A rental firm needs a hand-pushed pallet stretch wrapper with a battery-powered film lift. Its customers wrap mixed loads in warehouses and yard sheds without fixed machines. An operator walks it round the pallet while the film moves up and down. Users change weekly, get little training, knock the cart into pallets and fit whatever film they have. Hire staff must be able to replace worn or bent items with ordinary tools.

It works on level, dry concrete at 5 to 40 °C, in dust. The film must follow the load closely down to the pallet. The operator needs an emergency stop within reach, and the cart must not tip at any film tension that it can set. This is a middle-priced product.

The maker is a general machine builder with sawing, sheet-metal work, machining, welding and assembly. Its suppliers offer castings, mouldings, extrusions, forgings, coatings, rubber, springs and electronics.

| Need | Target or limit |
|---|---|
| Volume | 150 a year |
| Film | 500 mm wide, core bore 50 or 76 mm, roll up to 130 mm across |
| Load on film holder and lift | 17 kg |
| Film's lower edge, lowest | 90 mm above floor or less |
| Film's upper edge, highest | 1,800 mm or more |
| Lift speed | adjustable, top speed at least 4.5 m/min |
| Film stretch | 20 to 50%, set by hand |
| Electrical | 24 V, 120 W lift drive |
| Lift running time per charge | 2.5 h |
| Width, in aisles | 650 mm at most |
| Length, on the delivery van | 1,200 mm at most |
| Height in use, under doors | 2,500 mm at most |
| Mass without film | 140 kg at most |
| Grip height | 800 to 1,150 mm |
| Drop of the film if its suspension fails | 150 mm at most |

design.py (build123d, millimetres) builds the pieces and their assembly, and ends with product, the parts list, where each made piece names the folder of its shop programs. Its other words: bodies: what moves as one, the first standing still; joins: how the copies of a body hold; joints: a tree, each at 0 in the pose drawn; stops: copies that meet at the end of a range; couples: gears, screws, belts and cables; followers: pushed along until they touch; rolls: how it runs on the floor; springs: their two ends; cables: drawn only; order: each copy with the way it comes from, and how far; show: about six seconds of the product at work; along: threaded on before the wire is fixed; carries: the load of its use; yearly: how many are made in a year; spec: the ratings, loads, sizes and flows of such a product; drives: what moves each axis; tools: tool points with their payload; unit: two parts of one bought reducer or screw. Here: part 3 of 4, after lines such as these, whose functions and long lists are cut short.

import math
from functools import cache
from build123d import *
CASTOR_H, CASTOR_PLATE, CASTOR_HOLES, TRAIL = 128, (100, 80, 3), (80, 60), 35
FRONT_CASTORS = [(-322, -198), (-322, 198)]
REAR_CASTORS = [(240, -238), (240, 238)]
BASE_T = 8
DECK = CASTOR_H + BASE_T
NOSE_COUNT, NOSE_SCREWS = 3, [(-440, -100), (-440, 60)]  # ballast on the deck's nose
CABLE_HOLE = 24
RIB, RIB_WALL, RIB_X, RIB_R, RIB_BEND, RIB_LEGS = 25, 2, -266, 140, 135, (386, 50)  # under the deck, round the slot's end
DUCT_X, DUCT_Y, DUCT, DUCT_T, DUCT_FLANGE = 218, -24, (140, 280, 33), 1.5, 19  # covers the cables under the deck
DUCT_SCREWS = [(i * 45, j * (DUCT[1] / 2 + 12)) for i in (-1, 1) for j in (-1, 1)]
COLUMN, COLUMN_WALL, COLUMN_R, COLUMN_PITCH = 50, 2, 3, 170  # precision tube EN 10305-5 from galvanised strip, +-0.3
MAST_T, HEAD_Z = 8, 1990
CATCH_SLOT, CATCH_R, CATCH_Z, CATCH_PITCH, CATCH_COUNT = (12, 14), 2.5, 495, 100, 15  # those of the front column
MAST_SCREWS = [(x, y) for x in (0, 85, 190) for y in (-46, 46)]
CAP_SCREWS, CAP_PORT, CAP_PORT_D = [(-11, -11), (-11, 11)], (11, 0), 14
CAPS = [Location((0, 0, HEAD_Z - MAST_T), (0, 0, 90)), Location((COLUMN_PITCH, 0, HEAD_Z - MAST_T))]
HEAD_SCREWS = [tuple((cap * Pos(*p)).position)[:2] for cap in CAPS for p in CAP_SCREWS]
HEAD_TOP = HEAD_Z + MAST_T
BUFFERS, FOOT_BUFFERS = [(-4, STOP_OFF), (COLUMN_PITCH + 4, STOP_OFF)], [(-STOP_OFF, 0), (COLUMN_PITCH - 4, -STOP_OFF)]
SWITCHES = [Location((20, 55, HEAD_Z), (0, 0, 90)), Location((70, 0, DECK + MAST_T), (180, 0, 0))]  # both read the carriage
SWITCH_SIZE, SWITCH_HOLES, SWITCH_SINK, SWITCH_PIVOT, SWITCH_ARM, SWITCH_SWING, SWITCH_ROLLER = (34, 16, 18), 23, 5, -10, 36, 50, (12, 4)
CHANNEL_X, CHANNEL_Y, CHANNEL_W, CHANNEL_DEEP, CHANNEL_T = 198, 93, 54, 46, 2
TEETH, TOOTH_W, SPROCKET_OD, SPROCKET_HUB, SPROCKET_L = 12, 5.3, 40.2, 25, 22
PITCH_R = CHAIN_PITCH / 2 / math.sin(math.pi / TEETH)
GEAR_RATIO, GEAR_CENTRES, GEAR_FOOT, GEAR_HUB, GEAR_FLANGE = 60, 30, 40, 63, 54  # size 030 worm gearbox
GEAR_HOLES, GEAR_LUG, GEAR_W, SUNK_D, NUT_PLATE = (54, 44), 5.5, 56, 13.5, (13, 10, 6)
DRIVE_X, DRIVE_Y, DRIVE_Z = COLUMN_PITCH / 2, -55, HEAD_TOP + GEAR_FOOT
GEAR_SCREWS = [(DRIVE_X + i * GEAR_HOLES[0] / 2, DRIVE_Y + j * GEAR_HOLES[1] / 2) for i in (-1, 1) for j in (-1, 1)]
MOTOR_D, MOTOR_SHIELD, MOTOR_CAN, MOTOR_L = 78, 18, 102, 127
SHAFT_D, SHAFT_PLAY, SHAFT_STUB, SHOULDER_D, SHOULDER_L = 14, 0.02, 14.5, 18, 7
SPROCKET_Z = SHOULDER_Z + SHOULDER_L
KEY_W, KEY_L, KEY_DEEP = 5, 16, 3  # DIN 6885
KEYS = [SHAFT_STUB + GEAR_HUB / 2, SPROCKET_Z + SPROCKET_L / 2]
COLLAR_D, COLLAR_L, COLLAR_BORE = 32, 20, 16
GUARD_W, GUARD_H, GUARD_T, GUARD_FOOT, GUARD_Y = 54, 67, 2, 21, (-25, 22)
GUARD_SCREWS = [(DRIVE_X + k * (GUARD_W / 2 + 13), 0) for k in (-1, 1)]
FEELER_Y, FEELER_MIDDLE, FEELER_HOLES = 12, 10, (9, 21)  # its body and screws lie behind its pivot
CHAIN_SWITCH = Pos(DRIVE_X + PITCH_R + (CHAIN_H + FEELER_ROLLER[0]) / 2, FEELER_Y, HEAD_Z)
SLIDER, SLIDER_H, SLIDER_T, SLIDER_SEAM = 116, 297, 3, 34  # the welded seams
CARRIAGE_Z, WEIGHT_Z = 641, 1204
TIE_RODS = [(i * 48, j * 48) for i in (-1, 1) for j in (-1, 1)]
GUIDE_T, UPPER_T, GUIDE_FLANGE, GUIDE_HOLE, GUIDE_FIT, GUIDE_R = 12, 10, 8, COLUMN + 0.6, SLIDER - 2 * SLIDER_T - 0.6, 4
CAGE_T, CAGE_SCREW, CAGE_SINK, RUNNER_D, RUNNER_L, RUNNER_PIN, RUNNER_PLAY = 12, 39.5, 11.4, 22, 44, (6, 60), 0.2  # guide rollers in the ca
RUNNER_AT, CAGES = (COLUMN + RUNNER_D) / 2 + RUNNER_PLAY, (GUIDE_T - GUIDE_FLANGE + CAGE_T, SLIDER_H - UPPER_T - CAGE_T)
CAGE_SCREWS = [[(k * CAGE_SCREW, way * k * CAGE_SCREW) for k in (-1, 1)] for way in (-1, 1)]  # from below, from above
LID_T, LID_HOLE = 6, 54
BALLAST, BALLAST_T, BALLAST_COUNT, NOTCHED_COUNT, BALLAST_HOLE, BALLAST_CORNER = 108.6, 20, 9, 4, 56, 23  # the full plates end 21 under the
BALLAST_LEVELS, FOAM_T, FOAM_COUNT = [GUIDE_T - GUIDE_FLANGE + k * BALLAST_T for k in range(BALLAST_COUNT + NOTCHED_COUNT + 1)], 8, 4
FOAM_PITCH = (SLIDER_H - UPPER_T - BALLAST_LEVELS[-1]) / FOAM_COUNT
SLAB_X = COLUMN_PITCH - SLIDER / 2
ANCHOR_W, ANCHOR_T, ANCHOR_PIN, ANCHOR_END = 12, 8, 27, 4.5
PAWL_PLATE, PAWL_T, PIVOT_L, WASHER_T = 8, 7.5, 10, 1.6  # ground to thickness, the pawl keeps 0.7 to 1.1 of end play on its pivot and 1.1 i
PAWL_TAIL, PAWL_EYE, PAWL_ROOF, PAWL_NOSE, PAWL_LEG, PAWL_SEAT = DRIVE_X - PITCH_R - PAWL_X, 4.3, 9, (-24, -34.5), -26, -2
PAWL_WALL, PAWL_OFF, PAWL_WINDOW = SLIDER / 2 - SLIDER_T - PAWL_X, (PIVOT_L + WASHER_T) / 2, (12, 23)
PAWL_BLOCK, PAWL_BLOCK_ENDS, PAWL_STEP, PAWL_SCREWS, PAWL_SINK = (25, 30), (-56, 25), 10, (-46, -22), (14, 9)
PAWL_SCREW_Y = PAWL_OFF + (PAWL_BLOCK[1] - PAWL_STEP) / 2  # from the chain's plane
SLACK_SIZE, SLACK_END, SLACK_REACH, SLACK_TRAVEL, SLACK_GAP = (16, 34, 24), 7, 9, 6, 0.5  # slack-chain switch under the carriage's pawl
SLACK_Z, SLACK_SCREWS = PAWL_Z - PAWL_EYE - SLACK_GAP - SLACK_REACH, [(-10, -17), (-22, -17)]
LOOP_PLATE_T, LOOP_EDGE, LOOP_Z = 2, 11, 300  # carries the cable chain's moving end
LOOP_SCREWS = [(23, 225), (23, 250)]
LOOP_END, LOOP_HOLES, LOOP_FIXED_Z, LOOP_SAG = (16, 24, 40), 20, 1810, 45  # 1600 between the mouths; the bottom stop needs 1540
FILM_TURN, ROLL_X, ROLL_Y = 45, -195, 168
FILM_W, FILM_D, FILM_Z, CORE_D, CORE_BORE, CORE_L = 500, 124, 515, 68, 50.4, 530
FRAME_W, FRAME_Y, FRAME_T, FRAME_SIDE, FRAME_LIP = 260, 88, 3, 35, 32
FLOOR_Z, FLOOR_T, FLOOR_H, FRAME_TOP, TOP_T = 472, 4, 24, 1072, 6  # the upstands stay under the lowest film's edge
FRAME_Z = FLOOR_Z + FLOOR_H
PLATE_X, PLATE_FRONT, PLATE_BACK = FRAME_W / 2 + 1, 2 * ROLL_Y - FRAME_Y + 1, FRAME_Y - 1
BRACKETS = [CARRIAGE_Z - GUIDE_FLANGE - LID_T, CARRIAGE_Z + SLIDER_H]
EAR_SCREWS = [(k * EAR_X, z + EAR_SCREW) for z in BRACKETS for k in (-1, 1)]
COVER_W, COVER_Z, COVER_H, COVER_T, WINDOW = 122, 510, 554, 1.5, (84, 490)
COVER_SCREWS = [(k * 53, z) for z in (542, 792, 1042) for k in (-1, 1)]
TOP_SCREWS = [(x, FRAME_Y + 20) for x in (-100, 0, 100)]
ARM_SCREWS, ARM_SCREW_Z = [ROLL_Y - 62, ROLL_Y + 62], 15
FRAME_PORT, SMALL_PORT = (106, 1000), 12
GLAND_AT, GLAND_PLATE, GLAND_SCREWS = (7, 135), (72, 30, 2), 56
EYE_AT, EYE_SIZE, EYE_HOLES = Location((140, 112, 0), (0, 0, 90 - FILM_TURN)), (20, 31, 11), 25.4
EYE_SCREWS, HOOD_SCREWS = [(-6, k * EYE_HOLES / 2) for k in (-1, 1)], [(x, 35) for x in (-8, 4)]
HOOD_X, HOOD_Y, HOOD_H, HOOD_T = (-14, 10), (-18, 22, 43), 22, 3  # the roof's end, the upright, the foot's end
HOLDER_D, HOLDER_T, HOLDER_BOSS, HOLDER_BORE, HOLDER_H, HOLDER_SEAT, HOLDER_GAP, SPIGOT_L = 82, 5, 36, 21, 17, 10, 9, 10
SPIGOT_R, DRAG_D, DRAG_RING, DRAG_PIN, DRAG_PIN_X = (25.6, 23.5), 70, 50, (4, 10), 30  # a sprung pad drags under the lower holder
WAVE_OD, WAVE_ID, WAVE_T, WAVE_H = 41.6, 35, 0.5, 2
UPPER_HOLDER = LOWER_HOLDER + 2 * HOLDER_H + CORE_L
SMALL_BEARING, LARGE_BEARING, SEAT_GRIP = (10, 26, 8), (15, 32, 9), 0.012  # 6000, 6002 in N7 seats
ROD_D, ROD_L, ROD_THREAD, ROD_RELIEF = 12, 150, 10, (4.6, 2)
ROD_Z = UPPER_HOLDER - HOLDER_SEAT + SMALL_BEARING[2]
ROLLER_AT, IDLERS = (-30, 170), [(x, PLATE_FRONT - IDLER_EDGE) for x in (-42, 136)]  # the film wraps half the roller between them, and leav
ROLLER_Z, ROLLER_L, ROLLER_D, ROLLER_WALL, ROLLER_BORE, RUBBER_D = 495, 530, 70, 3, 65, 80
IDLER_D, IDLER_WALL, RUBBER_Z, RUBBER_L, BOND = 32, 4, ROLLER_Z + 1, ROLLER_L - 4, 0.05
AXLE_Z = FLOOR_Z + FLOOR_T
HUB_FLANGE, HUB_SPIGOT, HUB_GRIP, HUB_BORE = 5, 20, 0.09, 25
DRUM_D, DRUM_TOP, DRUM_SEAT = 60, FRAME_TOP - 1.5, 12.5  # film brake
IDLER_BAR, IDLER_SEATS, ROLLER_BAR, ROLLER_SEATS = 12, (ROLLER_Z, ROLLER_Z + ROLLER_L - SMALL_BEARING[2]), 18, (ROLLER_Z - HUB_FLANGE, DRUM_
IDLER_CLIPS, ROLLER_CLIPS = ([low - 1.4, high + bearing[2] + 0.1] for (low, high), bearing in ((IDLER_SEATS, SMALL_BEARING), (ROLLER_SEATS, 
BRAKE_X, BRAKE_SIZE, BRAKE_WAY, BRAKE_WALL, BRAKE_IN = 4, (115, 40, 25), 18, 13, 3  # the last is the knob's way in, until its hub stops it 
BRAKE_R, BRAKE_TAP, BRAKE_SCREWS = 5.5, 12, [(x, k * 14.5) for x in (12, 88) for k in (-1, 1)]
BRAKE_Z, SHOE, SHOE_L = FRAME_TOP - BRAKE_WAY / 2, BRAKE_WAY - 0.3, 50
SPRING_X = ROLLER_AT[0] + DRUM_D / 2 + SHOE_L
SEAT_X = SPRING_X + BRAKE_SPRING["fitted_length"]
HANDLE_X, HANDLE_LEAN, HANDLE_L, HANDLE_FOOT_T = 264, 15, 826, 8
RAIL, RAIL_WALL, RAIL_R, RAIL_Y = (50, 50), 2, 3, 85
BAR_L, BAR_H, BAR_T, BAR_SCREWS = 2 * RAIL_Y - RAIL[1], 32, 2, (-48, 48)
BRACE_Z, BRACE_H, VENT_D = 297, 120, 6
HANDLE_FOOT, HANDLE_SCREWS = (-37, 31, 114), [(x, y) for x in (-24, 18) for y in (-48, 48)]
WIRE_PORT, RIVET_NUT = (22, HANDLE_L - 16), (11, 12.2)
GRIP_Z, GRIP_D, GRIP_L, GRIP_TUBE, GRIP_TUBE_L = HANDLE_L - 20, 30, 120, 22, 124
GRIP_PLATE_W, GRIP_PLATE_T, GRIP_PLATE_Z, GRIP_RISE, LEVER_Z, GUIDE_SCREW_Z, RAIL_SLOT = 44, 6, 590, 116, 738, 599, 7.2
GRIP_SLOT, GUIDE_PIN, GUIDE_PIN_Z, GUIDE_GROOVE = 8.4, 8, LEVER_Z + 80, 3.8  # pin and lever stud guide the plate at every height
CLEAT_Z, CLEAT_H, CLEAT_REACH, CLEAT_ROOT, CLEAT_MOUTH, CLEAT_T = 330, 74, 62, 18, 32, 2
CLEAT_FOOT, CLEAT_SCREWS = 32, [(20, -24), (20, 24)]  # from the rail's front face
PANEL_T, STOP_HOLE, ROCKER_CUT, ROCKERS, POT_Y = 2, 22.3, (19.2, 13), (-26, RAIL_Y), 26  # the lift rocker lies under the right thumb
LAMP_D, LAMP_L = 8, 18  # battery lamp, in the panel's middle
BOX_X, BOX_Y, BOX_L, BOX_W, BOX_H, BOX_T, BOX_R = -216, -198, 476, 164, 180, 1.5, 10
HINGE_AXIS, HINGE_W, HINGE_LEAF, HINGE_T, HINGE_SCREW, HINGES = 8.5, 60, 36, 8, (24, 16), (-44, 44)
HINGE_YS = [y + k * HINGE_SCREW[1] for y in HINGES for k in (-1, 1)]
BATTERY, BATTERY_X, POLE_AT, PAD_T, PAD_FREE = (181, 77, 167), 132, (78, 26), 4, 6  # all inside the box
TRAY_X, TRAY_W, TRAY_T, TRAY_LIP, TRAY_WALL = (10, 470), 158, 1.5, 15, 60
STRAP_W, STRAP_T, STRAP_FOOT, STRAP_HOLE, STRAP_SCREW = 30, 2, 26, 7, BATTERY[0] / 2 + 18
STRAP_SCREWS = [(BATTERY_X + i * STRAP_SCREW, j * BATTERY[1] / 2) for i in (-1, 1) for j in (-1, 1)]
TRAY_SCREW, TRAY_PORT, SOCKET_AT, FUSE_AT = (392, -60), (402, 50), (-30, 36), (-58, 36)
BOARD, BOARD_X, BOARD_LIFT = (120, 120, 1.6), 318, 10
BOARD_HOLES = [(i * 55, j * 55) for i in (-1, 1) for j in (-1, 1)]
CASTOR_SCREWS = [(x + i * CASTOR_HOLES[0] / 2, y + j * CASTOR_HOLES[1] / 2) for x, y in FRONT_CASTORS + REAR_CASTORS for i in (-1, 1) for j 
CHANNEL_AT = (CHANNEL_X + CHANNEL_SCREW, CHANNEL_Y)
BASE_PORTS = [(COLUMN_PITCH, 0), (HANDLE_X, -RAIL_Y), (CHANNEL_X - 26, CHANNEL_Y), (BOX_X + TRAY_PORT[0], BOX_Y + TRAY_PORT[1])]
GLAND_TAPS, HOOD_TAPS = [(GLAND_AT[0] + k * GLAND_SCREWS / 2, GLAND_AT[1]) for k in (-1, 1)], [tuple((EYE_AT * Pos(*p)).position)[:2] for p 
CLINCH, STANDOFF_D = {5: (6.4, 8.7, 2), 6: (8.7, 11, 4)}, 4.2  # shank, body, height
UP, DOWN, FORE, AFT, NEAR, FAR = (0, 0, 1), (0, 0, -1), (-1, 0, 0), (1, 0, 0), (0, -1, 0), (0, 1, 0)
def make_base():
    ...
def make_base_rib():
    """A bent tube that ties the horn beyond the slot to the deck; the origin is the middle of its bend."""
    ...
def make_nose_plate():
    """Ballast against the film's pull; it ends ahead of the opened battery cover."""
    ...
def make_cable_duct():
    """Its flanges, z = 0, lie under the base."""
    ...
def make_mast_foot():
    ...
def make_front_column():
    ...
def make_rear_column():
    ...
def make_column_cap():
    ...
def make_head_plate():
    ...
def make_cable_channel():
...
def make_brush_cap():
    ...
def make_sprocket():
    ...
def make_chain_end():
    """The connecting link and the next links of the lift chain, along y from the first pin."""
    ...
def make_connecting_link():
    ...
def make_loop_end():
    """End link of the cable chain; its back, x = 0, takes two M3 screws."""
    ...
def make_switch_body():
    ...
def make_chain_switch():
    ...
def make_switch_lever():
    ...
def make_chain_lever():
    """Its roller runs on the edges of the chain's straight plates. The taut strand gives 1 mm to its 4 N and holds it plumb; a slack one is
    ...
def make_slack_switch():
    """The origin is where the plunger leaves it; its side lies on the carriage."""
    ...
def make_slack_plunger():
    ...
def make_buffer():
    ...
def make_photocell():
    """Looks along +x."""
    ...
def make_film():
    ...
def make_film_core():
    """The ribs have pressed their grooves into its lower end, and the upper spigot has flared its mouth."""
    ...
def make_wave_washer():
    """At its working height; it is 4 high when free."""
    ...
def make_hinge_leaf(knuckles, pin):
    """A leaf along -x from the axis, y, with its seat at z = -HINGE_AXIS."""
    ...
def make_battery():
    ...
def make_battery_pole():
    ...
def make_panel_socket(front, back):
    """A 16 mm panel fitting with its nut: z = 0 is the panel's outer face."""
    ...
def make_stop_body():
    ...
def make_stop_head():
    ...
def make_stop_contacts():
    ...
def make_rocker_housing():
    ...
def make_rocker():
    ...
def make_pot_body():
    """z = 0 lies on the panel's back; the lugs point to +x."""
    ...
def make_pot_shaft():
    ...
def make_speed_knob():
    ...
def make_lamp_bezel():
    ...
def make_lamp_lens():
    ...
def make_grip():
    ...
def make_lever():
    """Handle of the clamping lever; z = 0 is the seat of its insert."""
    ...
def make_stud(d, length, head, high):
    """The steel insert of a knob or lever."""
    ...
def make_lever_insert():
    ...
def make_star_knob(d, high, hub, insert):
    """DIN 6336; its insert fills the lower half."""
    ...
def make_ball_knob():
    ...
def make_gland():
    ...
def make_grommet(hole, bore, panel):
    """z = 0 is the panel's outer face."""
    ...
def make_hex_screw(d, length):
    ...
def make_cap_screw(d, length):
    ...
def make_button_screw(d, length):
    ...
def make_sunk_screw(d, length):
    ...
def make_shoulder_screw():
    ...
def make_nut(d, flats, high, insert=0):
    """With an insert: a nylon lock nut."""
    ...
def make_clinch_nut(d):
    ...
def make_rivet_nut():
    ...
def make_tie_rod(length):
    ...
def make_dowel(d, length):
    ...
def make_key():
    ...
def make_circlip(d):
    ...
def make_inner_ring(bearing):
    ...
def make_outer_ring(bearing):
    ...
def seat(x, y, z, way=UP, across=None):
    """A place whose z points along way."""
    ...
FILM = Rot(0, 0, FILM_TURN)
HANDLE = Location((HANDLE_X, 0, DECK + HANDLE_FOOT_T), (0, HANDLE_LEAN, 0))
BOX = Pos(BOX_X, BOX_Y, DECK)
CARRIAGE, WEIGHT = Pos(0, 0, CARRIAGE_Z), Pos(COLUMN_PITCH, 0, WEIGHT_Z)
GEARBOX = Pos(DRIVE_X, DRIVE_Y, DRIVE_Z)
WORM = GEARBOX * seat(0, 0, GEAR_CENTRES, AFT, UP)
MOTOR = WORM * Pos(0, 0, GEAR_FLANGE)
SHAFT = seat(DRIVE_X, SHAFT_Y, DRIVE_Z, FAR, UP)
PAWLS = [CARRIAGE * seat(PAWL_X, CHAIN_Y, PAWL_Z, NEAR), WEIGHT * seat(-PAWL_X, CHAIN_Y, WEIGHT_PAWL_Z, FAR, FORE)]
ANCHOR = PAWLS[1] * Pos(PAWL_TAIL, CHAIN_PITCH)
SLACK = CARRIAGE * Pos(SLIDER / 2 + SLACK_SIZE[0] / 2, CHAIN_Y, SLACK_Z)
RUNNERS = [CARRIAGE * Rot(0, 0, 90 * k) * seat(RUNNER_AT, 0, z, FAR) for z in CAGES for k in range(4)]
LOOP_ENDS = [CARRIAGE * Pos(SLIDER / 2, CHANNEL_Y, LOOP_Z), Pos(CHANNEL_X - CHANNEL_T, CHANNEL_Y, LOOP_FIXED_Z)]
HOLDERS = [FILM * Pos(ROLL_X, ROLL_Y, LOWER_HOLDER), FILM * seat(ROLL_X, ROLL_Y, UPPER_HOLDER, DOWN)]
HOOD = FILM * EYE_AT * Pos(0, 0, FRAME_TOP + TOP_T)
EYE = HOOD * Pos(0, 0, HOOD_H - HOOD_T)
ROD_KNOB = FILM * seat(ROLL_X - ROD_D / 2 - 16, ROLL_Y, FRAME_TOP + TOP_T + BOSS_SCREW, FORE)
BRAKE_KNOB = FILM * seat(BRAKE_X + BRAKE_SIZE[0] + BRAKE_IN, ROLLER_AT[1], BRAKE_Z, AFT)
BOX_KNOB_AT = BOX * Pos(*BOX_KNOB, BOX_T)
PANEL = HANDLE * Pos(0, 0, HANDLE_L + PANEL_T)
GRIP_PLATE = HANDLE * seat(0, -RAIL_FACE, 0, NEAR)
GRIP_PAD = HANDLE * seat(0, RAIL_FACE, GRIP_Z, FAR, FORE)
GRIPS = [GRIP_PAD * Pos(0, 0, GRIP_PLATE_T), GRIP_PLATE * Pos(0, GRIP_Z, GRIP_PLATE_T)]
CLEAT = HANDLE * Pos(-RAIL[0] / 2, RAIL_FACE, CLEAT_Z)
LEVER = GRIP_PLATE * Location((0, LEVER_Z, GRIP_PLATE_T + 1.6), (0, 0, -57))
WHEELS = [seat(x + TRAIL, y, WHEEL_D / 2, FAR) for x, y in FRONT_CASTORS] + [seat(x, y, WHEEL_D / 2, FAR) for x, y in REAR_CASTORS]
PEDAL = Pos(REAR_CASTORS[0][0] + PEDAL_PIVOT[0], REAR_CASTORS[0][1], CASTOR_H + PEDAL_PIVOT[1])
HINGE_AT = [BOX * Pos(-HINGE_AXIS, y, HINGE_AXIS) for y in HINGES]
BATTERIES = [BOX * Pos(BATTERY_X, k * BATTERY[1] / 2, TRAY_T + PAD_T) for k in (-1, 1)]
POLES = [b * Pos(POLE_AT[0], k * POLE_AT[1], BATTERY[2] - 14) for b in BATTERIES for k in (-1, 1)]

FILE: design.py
BOARD_AT = BOX * Pos(BOARD_X, 0, BOARD_LIFT)
SOCKET, FUSE = (BOX * seat(TRAY_X[1], *at, AFT) for at in (SOCKET_AT, FUSE_AT))
SMALL_BEARINGS = [h * Pos(0, 0, HOLDER_SEAT - SMALL_BEARING[2]) for h in HOLDERS] + [FILM * Pos(*p, z) for p in IDLERS for z in IDLER_SEATS]
LARGE_BEARINGS = [FILM * Pos(*ROLLER_AT, z) for z in ROLLER_SEATS]
SLIDER_ENDS = [(0, BRACKETS[0], BRACKETS[1] + LID_T), (COLUMN_PITCH, WEIGHT_Z - GUIDE_FLANGE - 1.6, WEIGHT_Z + SLIDER_H + LID_T)]
AXLES = IDLERS + [ROLLER_AT]

if __name__ == "__main__":
    tyre, wheel_centre, fixed_fork, swivel_plate, swivel_fork = make_tyre(), make_wheel_centre(), make_fixed_fork(), make_swivel_plate(), make_swivel_fork()
    cap, slider_back, ballast_plate, notched_plate, grip_tube = make_column_cap(), make_slider_back(), make_ballast_plate(), make_notched_plate(), make_grip_tube()
    bracket, key = make_carriage_bracket(), make_key()
    cage, runner, runner_pin, pawl, buffer = make_roller_cage(), make_guide_roller(), make_dowel(*RUNNER_PIN), make_pawl(), make_buffer()
    lock_nut, washer_6, washer_8 = make_nut(6, 10, 5.2, 1.8), ring(6.4, 12, WASHER_T), ring(8.4, 16, WASHER_T)
    long_rod, short_rod, small_knob = make_tie_rod(335), make_tie_rod(330), make_star_knob(25, 16, 12, 6)
    assembly = Compound(children=[
        # chassis
        Pos(0, 0, CASTOR_H) * make_base(),  # Base-1
        Pos(RIB_X, 0, CASTOR_H - RIB / 2) * make_base_rib(),  # Base rib-1
        *[Pos(*p, CASTOR_H) * swivel_plate for p in FRONT_CASTORS],  # Swivel plate
        *[Pos(*p, CASTOR_H) * swivel_fork for p in FRONT_CASTORS],  # Swivel fork
        *[w * tyre for w in WHEELS[:2]],  # Front tyre
        *[w * wheel_centre for w in WHEELS[:2]],  # Front wheel
        *[Pos(*p, CASTOR_H) * fixed_fork for p in REAR_CASTORS],  # Fixed fork
        *[w * tyre for w in WHEELS[2:]],  # Rear tyre
        *[w * wheel_centre for w in WHEELS[2:]],  # Rear wheel
        PEDAL * make_brake_pedal(),  # Brake pedal-1
        *[seat(*p, CASTOR_H - CASTOR_PLATE[2], DOWN) * make_hex_screw(8, 10) for p in CASTOR_SCREWS],  # Castor screw
        *[Pos(*p, DECK) * make_grommet(CABLE_HOLE, 19, BASE_T) for p in BASE_PORTS],  # Base grommet
        Pos(DUCT_X, DUCT_Y, CASTOR_H) * make_cable_duct(),  # Cable duct-1
        *[seat(DUCT_X + x, DUCT_Y + y, CASTOR_H - DUCT_T, DOWN) * make_button_screw(5, 8) for x, y in DUCT_SCREWS],  # Duct screw
        *[Pos(0, 0, DECK + k * BALLAST_T) * make_nose_plate() for k in range(NOSE_COUNT)],  # Nose plate
        *[Pos(*p, DECK + NOSE_COUNT * BALLAST_T) * make_hex_screw(8, 70) for p in NOSE_SCREWS],  # Nose screw
        # mast
        Pos(0, 0, DECK) * make_mast_foot(),  # Mast foot-1
        Pos(0, 0, DECK + MAST_T) * make_front_column(),  # Front column-1
        Pos(COLUMN_PITCH, 0, DECK + MAST_T) * make_rear_column(),  # Rear column-1
        *[place * cap for place in CAPS],  # Column cap
        *[Pos(*p, DECK + MAST_T) * make_hex_screw(8, 16) for p in MAST_SCREWS],  # Mast screw
        Pos(0, 0, HEAD_Z) * make_head_plate(),  # Head plate-1
        *[Pos(*p, HEAD_TOP) * make_button_screw(8, 16) for p in HEAD_SCREWS],  # Head screw
        CAPS[1] * Pos(*CAP_PORT, MAST_T) * make_grommet(CAP_PORT_D, 10, MAST_T),  # Cap grommet-1
        *[place * buffer for place in [Pos(*p, HEAD_Z) for p in BUFFERS] + [seat(*p, DECK + MAST_T, DOWN) for p in FOOT_BUFFERS]],  # Buffer
        *[place * make_switch_body() for place in SWITCHES],  # Limit switch
        *[place * make_switch_lever() for place in SWITCHES],  # Limit lever
        *[place * seat(k * SWITCH_HOLES / 2, 0, SWITCH_SINK - SWITCH_SIZE[2], DOWN) * make_cap_screw(4, 20) for place in SWITCHES for k in (-1, 1)],  # Switch screw
        CHAIN_SWITCH * make_chain_switch(),  # Chain switch-1
        CHAIN_SWITCH * make_chain_lever(),  # Chain lever-1
        *[CHAIN_SWITCH * seat(x, 0, SWITCH_SINK - SWITCH_SIZE[2], DOWN) * make_cap_screw(4, 20) for x in FEELER_HOLES],  # Chain switch screw
        Pos(CHANNEL_X, CHANNEL_Y, DECK) * make_cable_channel(),  # Cable channel-1
        Pos(*CHANNEL_AT, DECK + CHANNEL_T) * make_button_screw(6, 10),  # Channel foot screw-1
        Pos(*CHANNEL_AT, HEAD_TOP) * make_button_screw(6, 16),  # Channel head screw-1
        seat(*CHANNEL_AT, HEAD_Z - CHANNEL_T, DOWN) * make_clinch_nut(6),  # Channel nut-1
        # lift drive
        GEARBOX * make_gearbox_case(),  # Gearbox case-1
        *[GEARBOX * seat(0, 13 * way[1], 0, way) * ring(25, 47, 8) for way in (NEAR, FAR)],  # Output bearing
        *[GEARBOX * seat(0, 21 * way[1], 0, way) * make_output_seal() for way in (NEAR, FAR)],  # Output seal
        WORM * Pos(0, 0, -34.1) * ring(10, 26, 8),  # Worm end bearing-1
        WORM * Pos(0, 0, 27) * ring(17, 35, 10),  # Worm input bearing-1
        WORM * seat(0, 0, 4 - GEAR_FOOT, DOWN) * make_gearbox_cap(),  # Gearbox cap-1
        WORM * make_worm(),  # Worm-1
        SHAFT * Pos(0, 0, KEYS[0]) * make_worm_wheel(),  # Worm wheel-1
        MOTOR * make_motor_shield(),  # Motor shield-1
        MOTOR * make_motor_stator(),  # Motor stator-1
        MOTOR * make_motor_end_cap(),  # Motor end cap-1
        MOTOR * Pos(0, 0, 8) * ring(10, 30, 9),  # Motor front bearing-1
        MOTOR * Pos(0, 0, MOTOR_L - 10) * ring(8, 22, 7),  # Motor rear bearing-1
        MOTOR * make_motor_rotor(),  # Motor rotor-1
        MOTOR * make_motor_plug(),  # Motor plug-1
        *[MOTOR * Rot(0, 0, turn) * seat(31.8, 0, MOTOR_CAN + 12, AFT) * make_brush_cap() for turn in (125, 305)],  # Brush cap
        *[seat(*p, HEAD_Z, DOWN) * make_sunk_screw(6, 20) for p in GEAR_SCREWS],  # Gearbox screw
        *[Pos(*p, HEAD_TOP + GEAR_LUG) * make_nut_plate() for p in GEAR_SCREWS],  # Nut plate
        SHAFT * make_drive_shaft(),  # Drive shaft-1
        *[SHAFT * seat(SHAFT_D / 2 - KEY_DEEP, 0, z, AFT, UP) * key for z in KEYS],  # Key
        SHAFT * seat(0, 0, SHAFT_STUB, DOWN) * make_shaft_collar(),  # Shaft collar-1
        SHAFT * seat(0, 0, SHAFT_STUB - COLLAR_L, DOWN) * washer_6,  # Collar washer-1
        SHAFT * seat(0, 0, SHAFT_STUB - COLLAR_L - 1.6, DOWN) * make_cap_screw(6, 16),  # Collar screw-1
        SHAFT * Pos(0, 0, SPROCKET_Z) * make_sprocket(),  # Sprocket-1
        SHAFT * Pos(0, 0, SPROCKET_Z + SPROCKET_L + 0.1) * make_circlip(SHAFT_D),  # Sprocket circlip-1
        Pos(DRIVE_X, 0, HEAD_TOP) * make_chain_guard(),  # Chain guard-1
        *[Pos(*p, HEAD_TOP + GUARD_T) * make_button_screw(6, 10) for p in GUARD_SCREWS],  # Guard screw
        *[place * make_chain_end() for place in (PAWLS[0] * Pos(PAWL_TAIL, 0), ANCHOR * Pos(0, ANCHOR_PIN))],  # Chain end
        # sliders
        CARRIAGE * make_carriage_shell(),  # Carriage shell-1
        WEIGHT * make_weight_shell(),  # Weight shell-1
        *[slider * slider_back for slider in (CARRIAGE, WEIGHT)],  # Slider back
        CARRIAGE * Location((0, 0, -GUIDE_FLANGE), (0, 0, 180)) * make_lower_carriage_guide(),  # Lower carriage guide-1
        CARRIAGE * Pos(0, 0, SLIDER_H - UPPER_T) * make_upper_carriage_guide(),  # Upper carriage guide-1
        WEIGHT * Pos(0, 0, -GUIDE_FLANGE) * make_lower_guide(),  # Lower guide-1
        WEIGHT * Pos(0, 0, SLIDER_H - UPPER_T) * make_upper_guide(),  # Upper guide-1
        *[CARRIAGE * Location((0, 0, z), (turn, 0, 0)) * cage for z in CAGES for turn in (0, 180)],  # Roller cage
        *[place * runner for place in RUNNERS],  # Guide roller
        *[place * Pos(0, 0, -RUNNER_PIN[1] / 2) * runner_pin for place in RUNNERS],  # Roller pin
        *[CARRIAGE * seat(*p, z, way) * make_sunk_screw(5, 35) for places, z, way in zip(CAGE_SCREWS, (-GUIDE_FLANGE, SLIDER_H), (DOWN, UP)) for p in places],  # Cage screw
        *[FILM * Pos(0, 0, z) * bracket for z in BRACKETS],  # Carriage bracket
        WEIGHT * Pos(0, 0, SLIDER_H) * make_weight_lid(),  # Weight lid-1

        *[CARRIAGE * Pos(*p, SLIDER_H + LID_T + 9) * long_rod for p in TIE_RODS],  # Carriage tie rod
        *[WEIGHT * Pos(*p, SLIDER_H + LID_T + 9) * short_rod for p in TIE_RODS],  # Weight tie rod
        *[Pos(x + i, j, top) * lock_nut for x, _, top in SLIDER_ENDS for i, j in TIE_RODS],  # Top nut
        *[slider * seat(*p, z, DOWN) * lock_nut for slider, z in ((CARRIAGE, CAGES[1] - CAGE_T), (WEIGHT, SLIDER_H - UPPER_T)) for p in TIE_RODS],  # Guide nut
        *[seat(x + i, j, low, DOWN) * lock_nut for x, low, _ in SLIDER_ENDS for i, j in TIE_RODS],  # Bottom nut
        *[WEIGHT * seat(*p, -GUIDE_FLANGE, DOWN) * washer_6 for p in TIE_RODS],  # Weight washer
        *[WEIGHT * Pos(0, 0, z) * ballast_plate for z in BALLAST_LEVELS[:BALLAST_COUNT]],  # Ballast plate
        *[WEIGHT * Pos(0, 0, z) * notched_plate for z in BALLAST_LEVELS[BALLAST_COUNT:-1]],  # Notched plate
        *[WEIGHT * Pos(0, 0, BALLAST_LEVELS[-1] + k * FOAM_PITCH) * make_ballast_pad() for k in range(FOAM_COUNT)],  # Ballast pad
        Pos(SLAB_X, 0, WEIGHT_Z) * make_weight_slab(),  # Weight slab-1
        *[PAWLS[1] * seat(PAWL_WALL - PAWL_BLOCK[0] + PAWL_SINK[1], y, -PAWL_SCREW_Y, FORE) * make_cap_screw(8, 30) for y in PAWL_SCREWS],  # Slab screw
        ANCHOR * make_chain_anchor(),  # Chain anchor-1
        PAWLS[1] * Pos(PAWL_TAIL, 0) * make_connecting_link(),  # Connecting link-1
        *[place * Pos(0, 0, -PAWL_T / 2) * pawl for place in PAWLS],  # Pawl
        PAWLS[0] * make_pawl_block(),  # Pawl block-1
        PAWLS[1] * make_weight_pawl_block(),  # Weight pawl block-1
        *[place * Pos(0, 0, -PAWL_OFF) * make_shoulder_screw() for place in PAWLS],  # Pawl pivot
        *[place * Pos(0, 0, -PAWL_OFF) * washer_8 for place in PAWLS],  # Pawl washer
        *[place * seat(PAWL_SEAT, PAWL_LEG, 0, AFT) * make_pawl_spring() for place in PAWLS],  # Pawl spring
        *[place * seat(PAWL_WALL + SLIDER_T, PAWL_LEG, 0, FORE) * ring(3, STANDOFF_D, 8) for place in PAWLS],  # Spring peg
        *[PAWLS[0] * seat(PAWL_WALL + SLIDER_T, y, -PAWL_SCREW_Y, AFT) * make_button_screw(8, 16) for y in PAWL_SCREWS],  # Pawl block screw
        SLACK * make_slack_switch(),  # Slack switch-1
        SLACK * make_slack_plunger(),  # Slack plunger-1
        *[SLACK * seat(SLACK_SIZE[0] / 2 - SWITCH_SINK, *p, AFT) * make_cap_screw(4, 16) for p in SLACK_SCREWS],  # Slack switch screw
        *[CARRIAGE * seat(SLIDER / 2 - SLIDER_T, *p, FORE) * make_clinch_nut(5) for p in LOOP_SCREWS],  # Loop plate nut
        CARRIAGE * seat(SLIDER / 2, 0, 0, AFT) * make_loop_plate(),  # Loop plate-1
        *[CARRIAGE * seat(SLIDER / 2 + LOOP_PLATE_T, *p, AFT) * make_button_screw(5, 8) for p in LOOP_SCREWS],  # Loop plate screw
        *[place * make_loop_end() for place in LOOP_ENDS],  # Cable chain end
        *[place * seat(LOOP_PLATE_T, 0, k * LOOP_HOLES / 2, AFT) * make_button_screw(3, 8) for place in LOOP_ENDS for k in (-1, 1)],  # Cable chain screw
        # film frame
        FILM * Pos(0, 0, FRAME_Z) * make_film_frame(),  # Film frame-1
        FILM * Pos(0, 0, FLOOR_Z) * make_frame_floor(),  # Frame floor-1
        FILM * Pos(0, 0, FRAME_TOP) * make_frame_top(),  # Frame top-1
        *[FILM * Pos(*p, FRAME_TOP + TOP_T) * make_button_screw(6, 16) for p in TOP_SCREWS],  # Top screw
        *[FILM * seat(*p, FRAME_TOP - FRAME_T, DOWN) * make_clinch_nut(6) for p in TOP_SCREWS],  # Lip nut
        *[FILM * seat(x, FRAME_Y + FRAME_T, z, FAR) * make_clinch_nut(6) for x, z in EAR_SCREWS],  # Ear nut
        *[FILM * seat(x, FRAME_Y - LID_T, z, NEAR) * make_hex_screw(6, 16) for x, z in EAR_SCREWS],  # Ear screw
        FILM * seat(0, FRAME_Y, COVER_Z, NEAR) * make_frame_cover(),  # Frame cover-1
        *[FILM * seat(x, FRAME_Y - COVER_T, z, NEAR) * make_button_screw(3, 6) for x, z in COVER_SCREWS],  # Cover screw
        FILM * seat(FRAME_PORT[0], FRAME_Y, FRAME_PORT[1], NEAR) * make_grommet(SMALL_PORT, 9, FRAME_T),  # Frame grommet-1
        FILM * Pos(*GLAND_AT, FRAME_TOP + TOP_T) * make_gland_plate(),  # Gland plate-1
        *[FILM * Pos(*p, FRAME_TOP + TOP_T + GLAND_PLATE[2]) * make_button_screw(4, 8) for p in GLAND_TAPS],  # Gland plate screw
        FILM * Pos(*GLAND_AT, FRAME_TOP + TOP_T + GLAND_PLATE[2]) * make_gland(),  # Gland-1
        FILM * seat(*GLAND_AT, FRAME_TOP + TOP_T, DOWN) * make_nut(16, 22, 5),  # Gland nut-1
        HOOD * make_photocell_bracket(),  # Photocell bracket-1
        *[HOOD * Pos(*p, HOOD_T) * make_button_screw(4, 8) for p in HOOD_SCREWS],  # Photocell bracket screw
        EYE * make_photocell(),  # Photocell-1
        *[EYE * seat(*p, -EYE_SIZE[2], DOWN) * make_cap_screw(3, 16) for p in EYE_SCREWS],  # Photocell screw
        FILM * Pos(0, 0, FLOOR_Z) * make_roll_arm(),  # Roll arm-1
        *[FILM * seat(-PLATE_X - FLOOR_T, y, FLOOR_Z + ARM_SCREW_Z, FORE, UP) * make_hex_screw(6, 12) for y in ARM_SCREWS],  # Arm screw
        *[FILM * seat(FLOOR_T - PLATE_X, y, FLOOR_Z + ARM_SCREW_Z, AFT) * make_clinch_nut(6) for y in ARM_SCREWS],  # Arm nut
        FILM * Pos(ROLL_X, ROLL_Y, AXLE_Z) * make_roll_pin(),  # Roll pin-1
        FILM * seat(ROLL_X, ROLL_Y, FLOOR_Z, DOWN) * make_button_screw(6, 12),  # Roll pin screw-1
        FILM * Pos(ROLL_X, ROLL_Y, AXLE_Z) * make_wave_washer(),  # Wave washer-1
        FILM * Pos(ROLL_X, ROLL_Y, AXLE_Z + WAVE_H) * make_drag_pad(),  # Drag pad-1
        FILM * Pos(ROLL_X + DRAG_PIN_X, ROLL_Y, FLOOR_Z) * make_dowel(*DRAG_PIN),  # Drag pin-1
        *[place * make_holder_hub() for place in HOLDERS],  # Holder hub
        HOLDERS[0] * Pos(0, 0, HOLDER_T) * make_ribbed_cone(),  # Ribbed cone-1
        HOLDERS[1] * Pos(0, 0, HOLDER_T) * make_holder_cone(),  # Holder cone-1
        *[place * Pos(0, 0, HOLDER_SEAT + 0.1) * make_circlip(10) for place in HOLDERS],  # Holder circlip
        HOLDERS[0] * Pos(0, 0, HOLDER_H) * make_film_core(),  # Film core-1
        FILM * Pos(ROLL_X, ROLL_Y, FILM_Z) * make_film(),  # Film-1
        FILM * Pos(ROLL_X, ROLL_Y, ROD_Z) * make_clamp_rod(),  # Clamp rod-1
        FILM * Pos(ROLL_X, ROLL_Y, ROD_Z + ROD_L) * make_ball_knob(),  # Ball knob-1
        FILM * Pos(ROLL_X, ROLL_Y, FRAME_TOP + TOP_T) * make_rod_boss(),  # Rod boss-1
        ROD_KNOB * small_knob,  # Rod knob-1
        ROD_KNOB * make_stud(5, 16, 6, 8),  # Rod knob stud-1
        *[place * make_inner_ring(SMALL_BEARING) for place in SMALL_BEARINGS],  # Small inner ring
        *[place * make_outer_ring(SMALL_BEARING) for place in SMALL_BEARINGS],  # Small outer ring
        *[FILM * Pos(*p, ROLLER_Z) * make_idler_tube() for p in IDLERS],  # Idler tube
        *[FILM * Pos(*p, AXLE_Z) * make_idler_axle() for p in IDLERS],  # Idler axle
        *[FILM * Pos(*p, z) * make_circlip(10) for p in IDLERS for z in IDLER_CLIPS],  # Idler circlip
        FILM * Pos(*ROLLER_AT, ROLLER_Z) * make_roller_tube(),  # Roller tube-1
        FILM * Pos(*ROLLER_AT, RUBBER_Z) * make_roller_rubber(),  # Roller rubber-1
        FILM * Pos(*ROLLER_AT, ROLLER_Z - HUB_FLANGE) * make_roller_hub(),  # Roller hub-1
        FILM * seat(*ROLLER_AT, DRUM_TOP, DOWN) * make_brake_drum(),  # Brake drum-1
        FILM * Pos(*ROLLER_AT, AXLE_Z) * make_roller_axle(),  # Roller axle-1
        *[place * make_inner_ring(LARGE_BEARING) for place in LARGE_BEARINGS],  # Large inner ring
        *[place * make_outer_ring(LARGE_BEARING) for place in LARGE_BEARINGS],  # Large outer ring
        *[FILM * Pos(*ROLLER_AT, z) * make_circlip(15) for z in ROLLER_CLIPS],  # Roller circlip
        *[FILM * seat(*p, FLOOR_Z, DOWN) * make_button_screw(6, 16) for p in AXLES],  # Lower axle screw
        *[FILM * Pos(*p, FRAME_TOP + TOP_T) * make_button_screw(6, 16) for p in AXLES],  # Upper axle screw
        FILM * Pos(BRAKE_X, ROLLER_AT[1], FRAME_TOP) * make_brake_block(),  # Brake block-1
        *[FILM * Pos(BRAKE_X + x, ROLLER_AT[1] + y, FRAME_TOP + TOP_T) * make_button_screw(5, 16) for x, y in BRAKE_SCREWS],  # Brake block screw
        FILM * Pos(SPRING_X - SHOE_L, ROLLER_AT[1], FRAME_TOP - BRAKE_WAY) * make_brake_shoe(),  # Brake shoe-1
        FILM * seat(SPRING_X, ROLLER_AT[1], BRAKE_Z, AFT) * make_brake_spring(),  # Brake spring-1
        FILM * seat(SEAT_X, ROLLER_AT[1], BRAKE_Z, AFT) * washer_8,  # Brake washer-1
        FILM * seat(SEAT_X + 1.6, ROLLER_AT[1], BRAKE_Z, AFT) * make_nut(8, 13, 6.8, 2.4),  # Brake nut-1
        BRAKE_KNOB * make_star_knob(40, 26, 14, 9),  # Brake knob-1
        BRAKE_KNOB * make_stud(8, 40, 9, 13),  # Brake knob stud-1
        # handle
        Pos(HANDLE_X, 0, DECK) * make_handle_foot(),  # Handle foot-1
        *[Pos(HANDLE_X + x, y, DECK + HANDLE_FOOT_T) * make_hex_screw(8, 16) for x, y in HANDLE_SCREWS],  # Handle screw
        HANDLE * Pos(0, -RAIL_Y) * make_near_rail(),  # Near rail-1
        HANDLE * Pos(0, RAIL_Y) * make_far_rail(),  # Far rail-1
        HANDLE * seat(0, 0, BRACE_Z, FAR) * make_handle_brace(),  # Handle brace-1
        HANDLE * Pos(0, 0, HANDLE_L - BAR_H) * make_handle_bar(),  # Handle bar-1
        *[HANDLE * seat(0, -way[1] * BAR_L / 2, WIRE_PORT[1], way) * make_grommet(WIRE_PORT[0], 18, RAIL_WALL) for way in (FAR, NEAR)],  # Rail grommet
        CLEAT * make_film_cleat(),  # Film cleat-1
        *[CLEAT * seat(x, CLEAT_T, z, FAR) * make_button_screw(4, 8) for x, z in CLEAT_SCREWS],  # Cleat screw
        GRIP_PAD * make_grip_pad(),  # Grip pad-1
        GRIPS[0] * grip_tube,  # Fixed grip tube-1
        GRIPS[1] * grip_tube,  # Sliding grip tube-1
        *[place * Pos(0, 0, GRIP_TUBE_L + 4 - GRIP_L) * make_grip() for place in GRIPS],  # Grip
        GRIP_PLATE * make_grip_plate(),  # Grip plate-1
        GRIP_PLATE * Pos(0, GUIDE_SCREW_Z, GRIP_PLATE_T) * make_button_screw(6, 8),  # Guide screw-1
        GRIP_PLATE * Pos(0, GUIDE_PIN_Z) * make_guide_pin(),  # Guide pin-1
        GRIP_PLATE * Pos(0, LEVER_Z) * make_rivet_nut(),  # Lever nut-1
        GRIP_PLATE * Pos(0, LEVER_Z, GRIP_PLATE_T) * washer_8,  # Lever washer-1
        LEVER * make_lever_insert(),  # Lever insert-1
        LEVER * make_lever(),  # Clamping lever-1
        HANDLE * Pos(0, 0, HANDLE_L) * make_control_panel(),  # Control panel-1
        *[HANDLE * Pos(0, y, HANDLE_L - BAR_H + BAR_T) * make_nut(4, 7, BAR_H - BAR_T) for y in BAR_SCREWS],  # Panel spacer
        *[HANDLE * seat(0, y, z, way) * make_button_screw(4, 8) for z, way in ((HANDLE_L - BAR_H, DOWN), (HANDLE_L + PANEL_T, UP)) for y in BAR_SCREWS],  # Panel screw
        PANEL * Pos(0, -RAIL_Y) * make_stop_body(),  # Stop button body-1
        PANEL * Pos(0, -RAIL_Y) * make_stop_head(),  # Stop button head-1
        PANEL * Pos(0, -RAIL_Y, -PANEL_T - 6) * ring(22, 29, 6),  # Stop button nut-1
        PANEL * Pos(0, -RAIL_Y) * make_stop_contacts(),  # Stop button contacts-1
        PANEL * Pos(0, ROCKERS[0]) * make_rocker_housing(),  # Main switch-1
        PANEL * Location((0, ROCKERS[0], 1), (0, -10, 0)) * make_rocker(),  # Main rocker-1
        PANEL * Pos(0, ROCKERS[1]) * make_rocker_housing(),  # Lift switch-1
        PANEL * Pos(0, ROCKERS[1], 1) * make_rocker(),  # Lift rocker-1
        PANEL * Pos(0, POT_Y, -PANEL_T) * make_pot_body(),  # Speed potentiometer-1
        PANEL * Pos(0, POT_Y, -PANEL_T) * make_pot_shaft(),  # Potentiometer shaft-1
        PANEL * Pos(0, POT_Y) * make_nut(7, 10, 2.5),  # Potentiometer nut-1
        PANEL * Pos(0, POT_Y, 1) * make_speed_knob(),  # Speed knob-1
        PANEL * make_lamp_bezel(),  # Battery lamp-1
        PANEL * make_lamp_lens(),  # Lamp lens-1
        PANEL * seat(0, 0, -PANEL_T, DOWN) * make_nut(LAMP_D, 10, 2.5),  # Lamp nut-1
        # battery box
        BOX * make_box_wrap(),  # Box wrap-1
        *[BOX * seat(0, y, 0, NEAR) * make_box_side() for y in (BOX_T - BOX_W / 2, BOX_W / 2)],  # Box side
        *[place * make_hinge_leaf((-2, 0, 2), True) for place in HINGE_AT],  # Hinge base leaf
        *[place * Rot(0, 90, 0) * Rot(180, 0, 0) * make_hinge_leaf((-1, 1), False) for place in HINGE_AT],  # Hinge cover leaf
        *[BOX * Pos(-HINGE_AXIS - HINGE_SCREW[0], y, HINGE_T) * make_sunk_screw(5, 14) for y in HINGE_YS],  # Hinge base screw
        *[BOX * seat(-HINGE_T, y, HINGE_AXIS + HINGE_SCREW[0], FORE) * make_sunk_screw(5, 14) for y in HINGE_YS],  # Hinge cover screw
        *[BOX * seat(BOX_T, y, HINGE_AXIS + HINGE_SCREW[0], AFT) * make_clinch_nut(5) for y in HINGE_YS],  # Hinge nut
        BOX_KNOB_AT * small_knob,  # Box knob-1
        BOX_KNOB_AT * make_stud(5, 10, 6, 8),  # Box knob stud-1
        BOX * make_battery_tray(),  # Battery tray-1
        BOX * Pos(BATTERY_X, 0, TRAY_T) * make_battery_pad(),  # Battery pad-1
        *[place * make_battery() for place in BATTERIES],  # Battery
        *[place * make_battery_pole() for place in POLES],  # Battery pole
        *[place * Pos(0, 0, -PAD_T) * make_battery_strap() for place in BATTERIES],  # Battery strap
        *[BOX * Pos(*p, TRAY_T + STRAP_T) * make_hex_screw(6, 12) for p in STRAP_SCREWS],  # Strap screw
        BOX * Pos(*TRAY_SCREW, TRAY_T) * make_button_screw(6, 10),  # Tray screw-1
        *[BOX * Pos(BOARD_X + x, y) * ring(3, STANDOFF_D, BOARD_LIFT) for x, y in BOARD_HOLES],  # Board standoff
        BOARD_AT * make_lift_board(),  # Lift board-1
        *[BOARD_AT * Pos(*p, BOARD[2]) * make_button_screw(3, 8) for p in BOARD_HOLES],  # Board screw
        SOCKET * make_panel_socket(9.5, 14),  # Charging socket-1
        SOCKET * seat(0, 0, -TRAY_T, DOWN) * make_nut(16, 19, 3),  # Socket nut-1
        FUSE * make_panel_socket(12, 40),  # Fuse holder-1
        FUSE * seat(0, 0, -TRAY_T, DOWN) * make_nut(16, 19, 3),  # Fuse nut-1
    ])

# ================================================================ product
def made(material, finish, *names):
    return {n: {"folder": n.lower().replace(" ", "_"), "material": material, "finish": finish} for n in names}


def standard(what, *names):
    return {n: {"bought": what, "finish": "steel" if what.startswith("BEARING") else ZINC} for n in names}


def unit(what, parts):
    """A bought unit; each part has its material, finish, grams and perhaps threads."""
    return {n: {"bought": what, "material": material, "finish": finish, "grams": grams, **({"threads": threads} if threads else {})} for n, (material, finish, grams, *threads) in parts.items()}


def thread(male, d, start, end, pitch=None):
    start, end = ((0, 0, p) if isinstance(p, (int, float)) else p for p in (start, end))
    return {"male": male, "d": d, "pitch": pitch or {3: 0.5, 4: 0.7, 5: 0.8, 6: 1, 8: 1.25}[d], "from": start, "to": end}


def copies(name, first, last=None):
    """Copies 1 to first, or first to last."""
    return [f"{name}-{n}" for n in (range(first, last + 1) if last else range(1, first + 1))]


def one(*names, n=1):
    return [f"{name}-{n}" for name in names]


def spot(place, x=0, y=0, z=0):
    return tuple(round(v, 3) for v in (place * Pos(x, y, z)).position)


def turned(place, way):
    return tuple(round(v, 5) for v in (place * Pos(*way)).position - place.position)


def joint(name, kind, on, place, axis=UP, span=None, **more):
    """A joint that moves the body of its own name, at a place and along an axis of that place."""
    return {"name": name, "type": kind, "on": on, "moves": name, "at": spot(place), "axis": turned(place, axis), **({"range": span} if span else {}), **more}


def to_slot(pawl):
    """Degrees of the sprocket that raise a pawl's nose to the next slot of its column."""
    return round((CATCH_Z - pawl.position.Z - PAWL_NOSE[1] - 2) % CATCH_PITCH / LIFT_RATE)


def put(what, way=None, travel=30, **more):
    return {"put": [what] if isinstance(what, str) else what, **({"from": way, "travel": travel} if way else {}), **more}


def lead(body, place, *stations):
    """Stations (x, y, z, way) of a cable, in the axes of place."""
    return [[body, spot(place, x, y, z), turned(place, way)] for x, y, z, way in stations]


STEEL, SHEET, FREE_CUTTING, ALUMINIUM = "mild steel S235", "steel DC01", "free-cutting steel 11SMnPb30", "aluminium 6061-T6"
BLUE, ZINC, BLACK, DARK, PALE = "#1d5380 paint", "zinc steel", "black plastic", "blackened steel", "#e4e2dc rubber"
SWIVEL_CASTOR = "swivel castor, top plate 100 x 80, 100 x 32 polyurethane on aluminium, 150 kg"
FIXED_CASTOR = "fixed castor, top plate 100 x 80, 100 x 32 polyurethane on aluminium, 150 kg, with optional pedal brake"
GEARMOTOR = "worm gearbox size 030, ratio 60, self-locking, with permanent-magnet DC motor 24 V 120 W 2800 rpm, suppressed"
ORIGIN, FILM_X, FILM_Y, RAIL_UP = Location(), turned(FILM, AFT), turned(FILM, FAR), turned(HANDLE, UP)
FILM_BACK, FILM_OUT, RAIL_DOWN = turned(FILM, NEAR), turned(FILM, FORE), turned(HANDLE, DOWN)
LIFT_RATE = 2 * math.pi * PITCH_R / 360  # mm a degree of the sprocket
ROD_RISE = FRAME_TOP - UPPER_HOLDER

PIECES = {
    **made(STEEL, BLUE, "Base", "Base rib", "Carriage shell", "Weight shell", "Slider back", "Weight slab", "Film frame", "Frame floor", "Handle foot", "Near rail", "Far rail", "Handle brace", "Fixed grip tube", "Guide pin", "Grip pad"),
    **made(SHEET, BLUE, "Handle bar", "Box wrap", "Box side"),
    **made(STEEL, "#b4b8bb paint", "Mast foot", "Column cap"),
    **made(STEEL, ZINC, "Head plate", "Weight lid", "Carriage bracket", "Frame top", "Roll arm", "Rod boss", "Grip plate", "Sliding grip tube", "Pawl block", "Weight pawl block",
           "Brake block", "Battery strap", "Nut plate", "Photocell bracket"),
    **made("galvanised steel DX51D", ZINC, "Front column", "Rear column", "Cable channel", "Cable duct"),
    **made(SHEET, ZINC, "Chain guard", "Loop plate", "Gland plate", "Frame cover", "Battery tray", "Film cleat"),
    **made(SHEET, "#23262b paint", "Control panel"),
    **made(STEEL, "dark grey paint", "Ballast plate", "Notched plate", "Nose plate"),
    **made("wear steel 450 HB", DARK, "Pawl"),
    **made("steel C45", "steel", "Drive shaft", "Brake drum"),
    **made("steel C45", ZINC, "Chain anchor"),
    **made(FREE_CUTTING, ZINC, "Shaft collar", "Roll pin", "Clamp rod", "Idler axle", "Roller axle"),
    **made(ALUMINIUM, "aluminium", "Holder hub", "Idler tube", "Roller tube", "Roller hub", "Roller cage"),
    **made("acetal (POM)", BLACK, "Holder cone", "Ribbed cone", "Guide roller"),
    **made("HDPE", "#1a9a6c plastic", "Lower guide", "Upper guide", "Lower carriage guide", "Upper carriage guide"),
    **made("phenolic laminate", "#6b4226 plastic", "Brake shoe", "Drag pad"),
    **made("rubber NBR", "black rubber", "Roller rubber"),
    **made("foam", "dark grey foam", "Ballast pad", "Battery pad"),
    **made("spring steel", "steel", "Pawl spring", "Brake spring"),
    **made("FR4", "green", "Lift board"),
    **unit(SWIVEL_CASTOR, {"Swivel plate": (ZINC, ZINC, 295), "Swivel fork": (ZINC, ZINC, 304), "Front tyre": ("polyurethane", "#e89a14 plastic", 95), "Front wheel": ("aluminium", "aluminium", 190)}),
    **unit(FIXED_CASTOR, {"Fixed fork": (ZINC, ZINC, 440), "Rear tyre": ("polyurethane", "#e89a14 plastic", 95), "Rear wheel": ("aluminium", "aluminium", 190), "Brake pedal": (ZINC, ZINC, 110)}),
    **unit(GEARMOTOR, {
        "Gearbox case": ("aluminium", "aluminium", 640), "Output bearing": ("steel", "steel", 55), "Output seal": ("rubber NBR", "black rubber", 12),
        "Worm end bearing": ("steel", "steel", 19), "Worm input bearing": ("steel", "steel", 39), "Gearbox cap": ("rubber NBR", "black rubber", 4),
        "Worm": ("steel", "steel", 105), "Worm wheel": ("bronze", "bronze", 310), "Motor shield": ("aluminium", "aluminium", 170), "Motor stator": ("steel", ZINC, 960),
        "Motor end cap": ("aluminium", "#8d8a86 paint", 95), "Motor front bearing": ("steel", "steel", 32), "Motor rear bearing": ("steel", "steel", 12), "Motor rotor": ("steel", "copper", 1150),
        "Motor plug": ("PA6", BLACK, 35), "Brush cap": ("PA6", BLACK, 2)}),
    **unit("sprocket 06B-1, 12 teeth, bore 14, keyway 5", {"Sprocket": ("steel C45", DARK, 80)}),
    **unit("roller chain ISO 606 06B-1, 9 kN, with connecting links", {"Chain end": ("steel", DARK, 23), "Connecting link": ("steel", DARK, 4.4)}),
    **unit("cable chain 16 x 24, R 60, 1.60 m between its end links", {"Cable chain end": ("PA6-GF30", BLACK, 11, *[thread(False, 3, (0, 0, k * LOOP_HOLES / 2), (-6, 0, k * LOOP_HOLES / 2)) for k in (-1, 1)])}),
    **unit("parallel key DIN6885 A 5 x 5 x 16, steel C45", {"Key": ("steel C45", "steel", 2.9)}),
    **unit("shaft circlip DIN 471 10 x 1, groove 9.6 x 1.1", {n: ("spring steel", DARK, 0.43) for n in ("Holder circlip", "Idler circlip")}),
    **unit("shaft circlip DIN 471 14 x 1, groove 13.4 x 1.1", {"Sprocket circlip": ("spring steel", DARK, 0.65)}),
    **unit("shaft circlip DIN 471 15 x 1, groove 14.3 x 1.1", {"Roller circlip": ("spring steel", DARK, 0.7)}),
    **unit("shoulder screw 8 x 10, M6, ISO 7379, 12.9, with thread lock", {"Pawl pivot": ("alloy steel 12.9", DARK, 11, thread(True, 6, 0, -11))}),
    **unit("hardened dowel pin 6 m6 x 60, steel, ISO 8734, greased", {"Roller pin": ("hardened steel", "steel", 13.3)}),
    "Wave washer": {"bought": "wave spring washer for bearing 6004, 41.6 x 35 x 0.5, 75 N", "material": "spring steel", "finish": "steel", "grams": 1.6, "flexible": True},
    **unit("rubber buffer 25 x 30, M6 stud, 55 Shore A", {"Buffer": ("rubber NR", "black rubber", 24, thread(True, 6, 0, MAST_T - 1))}),
    **unit("roller lever limit switch, 1 NC, 24 V 3 A, IP67, M8 plug, opens after 8 of its 50 degrees", {"Limit switch": ("aluminium", "aluminium", 28), "Limit lever": ("stainless steel", "steel", 11)}),
    **unit("roller lever limit switch, short lever with wide roller, 1 NO, 24 V 3 A, IP67, M8 plug, 4 N, closes after 20 of its 40 degrees",
           {"Chain switch": ("aluminium", "aluminium", 28), "Chain lever": ("stainless steel", "steel", 24)}),
    **unit("plunger limit switch, 1 NC, 24 V 3 A, IP67, M8 plug, 4 N, opens after 0.5 of its 6 mm", {"Slack switch": ("aluminium", "aluminium", 32), "Slack plunger": ("stainless steel", "steel", 4)}),
    **unit("diffuse photoelectric sensor 24 V, PNP 100 mA, range 1 m, M8 plug", {"Photocell": ("PBT", BLACK, 14)}),
    **unit("rubber grommet, hole 24, bore 19, panel 8", {"Base grommet": ("rubber EPDM", "black rubber", 3.5)}),
    **unit("rubber grommet, hole 22, bore 18, panel 2", {"Rail grommet": ("rubber EPDM", "black rubber", 1.6)}),
    **unit("rubber grommet, hole 14, bore 10, panel 8", {"Cap grommet": ("rubber EPDM", "black rubber", 1.6)}),
    **unit("rubber grommet, hole 12, bore 9, panel 3", {"Frame grommet": ("rubber EPDM", "black rubber", 0.7)}),
    "Gland": {"bought": "GLAND M16", "finish": "#e4e2dc plastic"},
    **unit("gland lock nut M16 x 1.5", {"Gland nut": ("PA6", "#e4e2dc plastic", 1.5, thread(False, 16, 0, 5, 1.5))}),
    **{n: {**piece, "prop": True} for n, piece in unit("stretch film 500 mm x 23 um on a card core", {"Film": ("LDPE", "#f1eef0 plastic", 3900), "Film core": ("card", "#e9e3dd paint", 600)}).items()},
    **unit("ball knob 20 mm, M6, black", {"Ball knob": ("phenolic plastic", BLACK, 5.3, thread(False, 6, 0, 11))}),
    **unit("star knob DIN 6336, 25 mm, with stud M5 x 16", {"Rod knob": ("PA6", BLACK, 4), "Rod knob stud": (ZINC, ZINC, 4, thread(True, 5, 0, -16))}),
    **unit("star knob DIN 6336, 25 mm, with stud M5 x 10", {"Box knob": ("PA6", BLACK, 4), "Box knob stud": (ZINC, ZINC, 3.2, thread(True, 5, 0, -10))}),
    **unit("star knob DIN 6336, 40 mm, with stud M8 x 40", {"Brake knob": ("PA6", BLACK, 16.5), "Brake knob stud": (ZINC, ZINC, 20, thread(True, 8, 0, -40))}),
    **unit("adjustable clamping lever, 78 mm, with stud M8 x 25", {"Clamping lever": ("zinc", "black paint", 101), "Lever insert": ("steel", DARK, 35, thread(True, 8, 0, -25))}),
    **unit("blind rivet nut M8, small countersunk head, sheet 0.5-3, steel", {"Lever nut": (ZINC, ZINC, 5, thread(False, 8, -5, -13))}),
    **unit("handle grip for 22 mm tube, 120 long", {"Grip": ("rubber EPDM", "black rubber", 48)}),
    **unit("brass hexagon standoff M4 x 30, tapped through", {"Panel spacer": ("brass", "brass", 7.5, thread(False, 4, 0, BAR_H - BAR_T))}),

    **unit("emergency stop button for a 22 mm hole, fluted 40 mm head, twist release, 1 NC 24 V 3 A", {
        "Stop button body": ("PA6", BLACK, 14, thread(True, 22, -13, -0.5, 1.5)), "Stop button head": ("PA6", "#c4202a plastic", 14),
        "Stop button nut": ("PA6", "grey plastic", 4, thread(False, 22, 0, 6, 1.5)), "Stop button contacts": ("PA6", "grey plastic", 17)}),
    **unit("rocker switch 21 x 15, on-off, 6 A", {"Main switch": ("PA6", BLACK, 2.8), "Main rocker": ("PA6", BLACK, 0.9)}),
    **unit("rocker switch 21 x 15, (on)-off-(on), 6 A", {"Lift switch": ("PA6", BLACK, 3), "Lift rocker": ("PA6", BLACK, 0.9)}),
    **unit("potentiometer 16 mm, 10k linear, with M7 bush and splined 6 mm shaft", {
        "Speed potentiometer": ("steel", "steel", 5, thread(True, 7, 0, 7, 0.75)), "Potentiometer shaft": ("aluminium", "aluminium", 1.2), "Potentiometer nut": ("steel", ZINC, 0.8, thread(False, 7, 0, 2.5, 0.75))}),
    **unit("LED signal lamp 24 V DC 10 mA, red, in a nickel-plated bezel M8 x 0.75, with leads", {
        "Battery lamp": ("brass", "nickel", 4.5, thread(True, LAMP_D, 0, 2 - LAMP_L, 0.75)), "Lamp lens": ("PC", "red plastic", 0.1), "Lamp nut": ("brass", "nickel", 0.6, thread(False, LAMP_D, 0, 2.5, 0.75))}),
    **unit("control knob 20 for a splined 6 mm shaft", {"Speed knob": ("ABS", BLACK, 3)}),
    **unit("adjustable torque hinge 60 x 72, polyamide, friction up to 4 N m, for M5", {"Hinge base leaf": ("PA6-GF30", BLACK, 36), "Hinge cover leaf": ("PA6-GF30", BLACK, 22)}),
    **unit("sealed lead-acid battery 12 V 17 Ah, M5 poles", {"Battery": ("ABS", "#2c2e31 plastic", 5600), "Battery pole": ("brass", "brass", 8)}),
    **unit("charging socket 16 mm, 2 poles, 24 V 5 A", {"Charging socket": ("brass", "chrome", 11, thread(True, 16, 0, -9, 1)), "Socket nut": ("brass", "chrome", 3, thread(False, 16, 0, 3, 1))}),
    **unit("panel fuse holder 6.3 x 32 with fuse 15 A 32 V", {"Fuse holder": ("PBT", BLACK, 14, thread(True, 16, 0, -12, 1)), "Fuse nut": ("PA6", BLACK, 1, thread(False, 16, 0, 3, 1))}),
    **standard("BEARING 6000", "Small inner ring", "Small outer ring"),
    **standard("BEARING 6002", "Large inner ring", "Large outer ring"),
    **standard("ISO4017 M8x16", "Mast screw", "Handle screw"),
    **standard("ISO4017 M8x70", "Nose screw"),
    **standard("ISO4017 M8x10 with thread lock", "Castor screw"),
    **standard("ISO4017 M6x16 with thread lock", "Ear screw"),
    **standard("ISO4017 M6x12 with thread lock", "Strap screw", "Arm screw"),
    **standard("ISO4762 M6x16 with thread lock", "Collar screw"),
    **standard("ISO4762 M8x30 with thread lock", "Slab screw"),
    **standard("ISO4762 M4x20 with thread lock", "Switch screw", "Chain switch screw"),
    **standard("ISO4762 M4x16 with thread lock", "Slack switch screw"),
    **standard("ISO4762 M3x16", "Photocell screw"),
    **standard("ISO7380 M8x16 with thread lock", "Head screw", "Pawl block screw"),
    **standard("ISO7380 M6x16 with thread lock", "Channel head screw", "Top screw", "Lower axle screw", "Upper axle screw"),
    **standard("ISO7380 M6x12 with thread lock", "Roll pin screw"),
    **standard("ISO7380 M6x10 with thread lock", "Channel foot screw", "Guard screw", "Tray screw"),
    **standard("ISO7380 M5x16", "Brake block screw"),
    **standard("ISO7380 M5x8 with thread lock", "Loop plate screw", "Duct screw"),
    **standard("ISO7380 M6x8 with thread lock", "Guide screw"),
    **standard("ISO7380 M4x8 with thread lock", "Gland plate screw", "Photocell bracket screw", "Cleat screw"),
    **standard("ISO7380 M3x6 with thread lock", "Cover screw"),
    **standard("ISO7380 M4x8", "Panel screw"),
    **standard("ISO7380 M3x8", "Cable chain screw", "Board screw"),
    **standard("ISO10642 M6x20 with thread lock", "Gearbox screw"),
    **standard("ISO10642 M5x14", "Hinge base screw", "Hinge cover screw"),
    **standard("ISO10642 M5x35", "Cage screw"),
    **standard("ISO2338 4x10", "Drag pin"),  # class m6
    **standard("ROD M6x335", "Carriage tie rod"),
    **standard("ROD M6x330", "Weight tie rod"),
    **standard("ISO7040 M6", "Top nut", "Guide nut", "Bottom nut"),
    **standard("ISO7040 M8 with thread lock", "Brake nut"),
    **standard("ISO7089 M6", "Collar washer", "Weight washer"),
    **standard("ISO7089 M8", "Pawl washer", "Brake washer", "Lever washer"),
    **standard("CLINCH M6", "Channel nut", "Ear nut", "Lip nut", "Arm nut"),
    **standard("CLINCH M5", "Hinge nut", "Loop plate nut"),
    **standard("STANDOFF M3x10", "Board standoff"),
    **standard("STANDOFF M3x8", "Spring peg"),
}
PIECES["Brake block"]["threads"] = [thread(False, 8, (BRAKE_SIZE[0], 0, -BRAKE_WAY / 2), (BRAKE_SIZE[0] - BRAKE_WALL, 0, -BRAKE_WAY / 2))]

GEARMOTOR_PARTS = one("Gearbox case", "Worm end bearing", "Worm input bearing", "Gearbox cap", "Worm", "Worm wheel", "Motor shield", "Motor stator", "Motor end cap", "Motor front bearing",
                      "Motor rear bearing", "Motor rotor", "Motor plug") + copies("Output bearing", 2) + copies("Output seal", 2) + copies("Brush cap", 2)
BODIES = {
    "chassis": [],
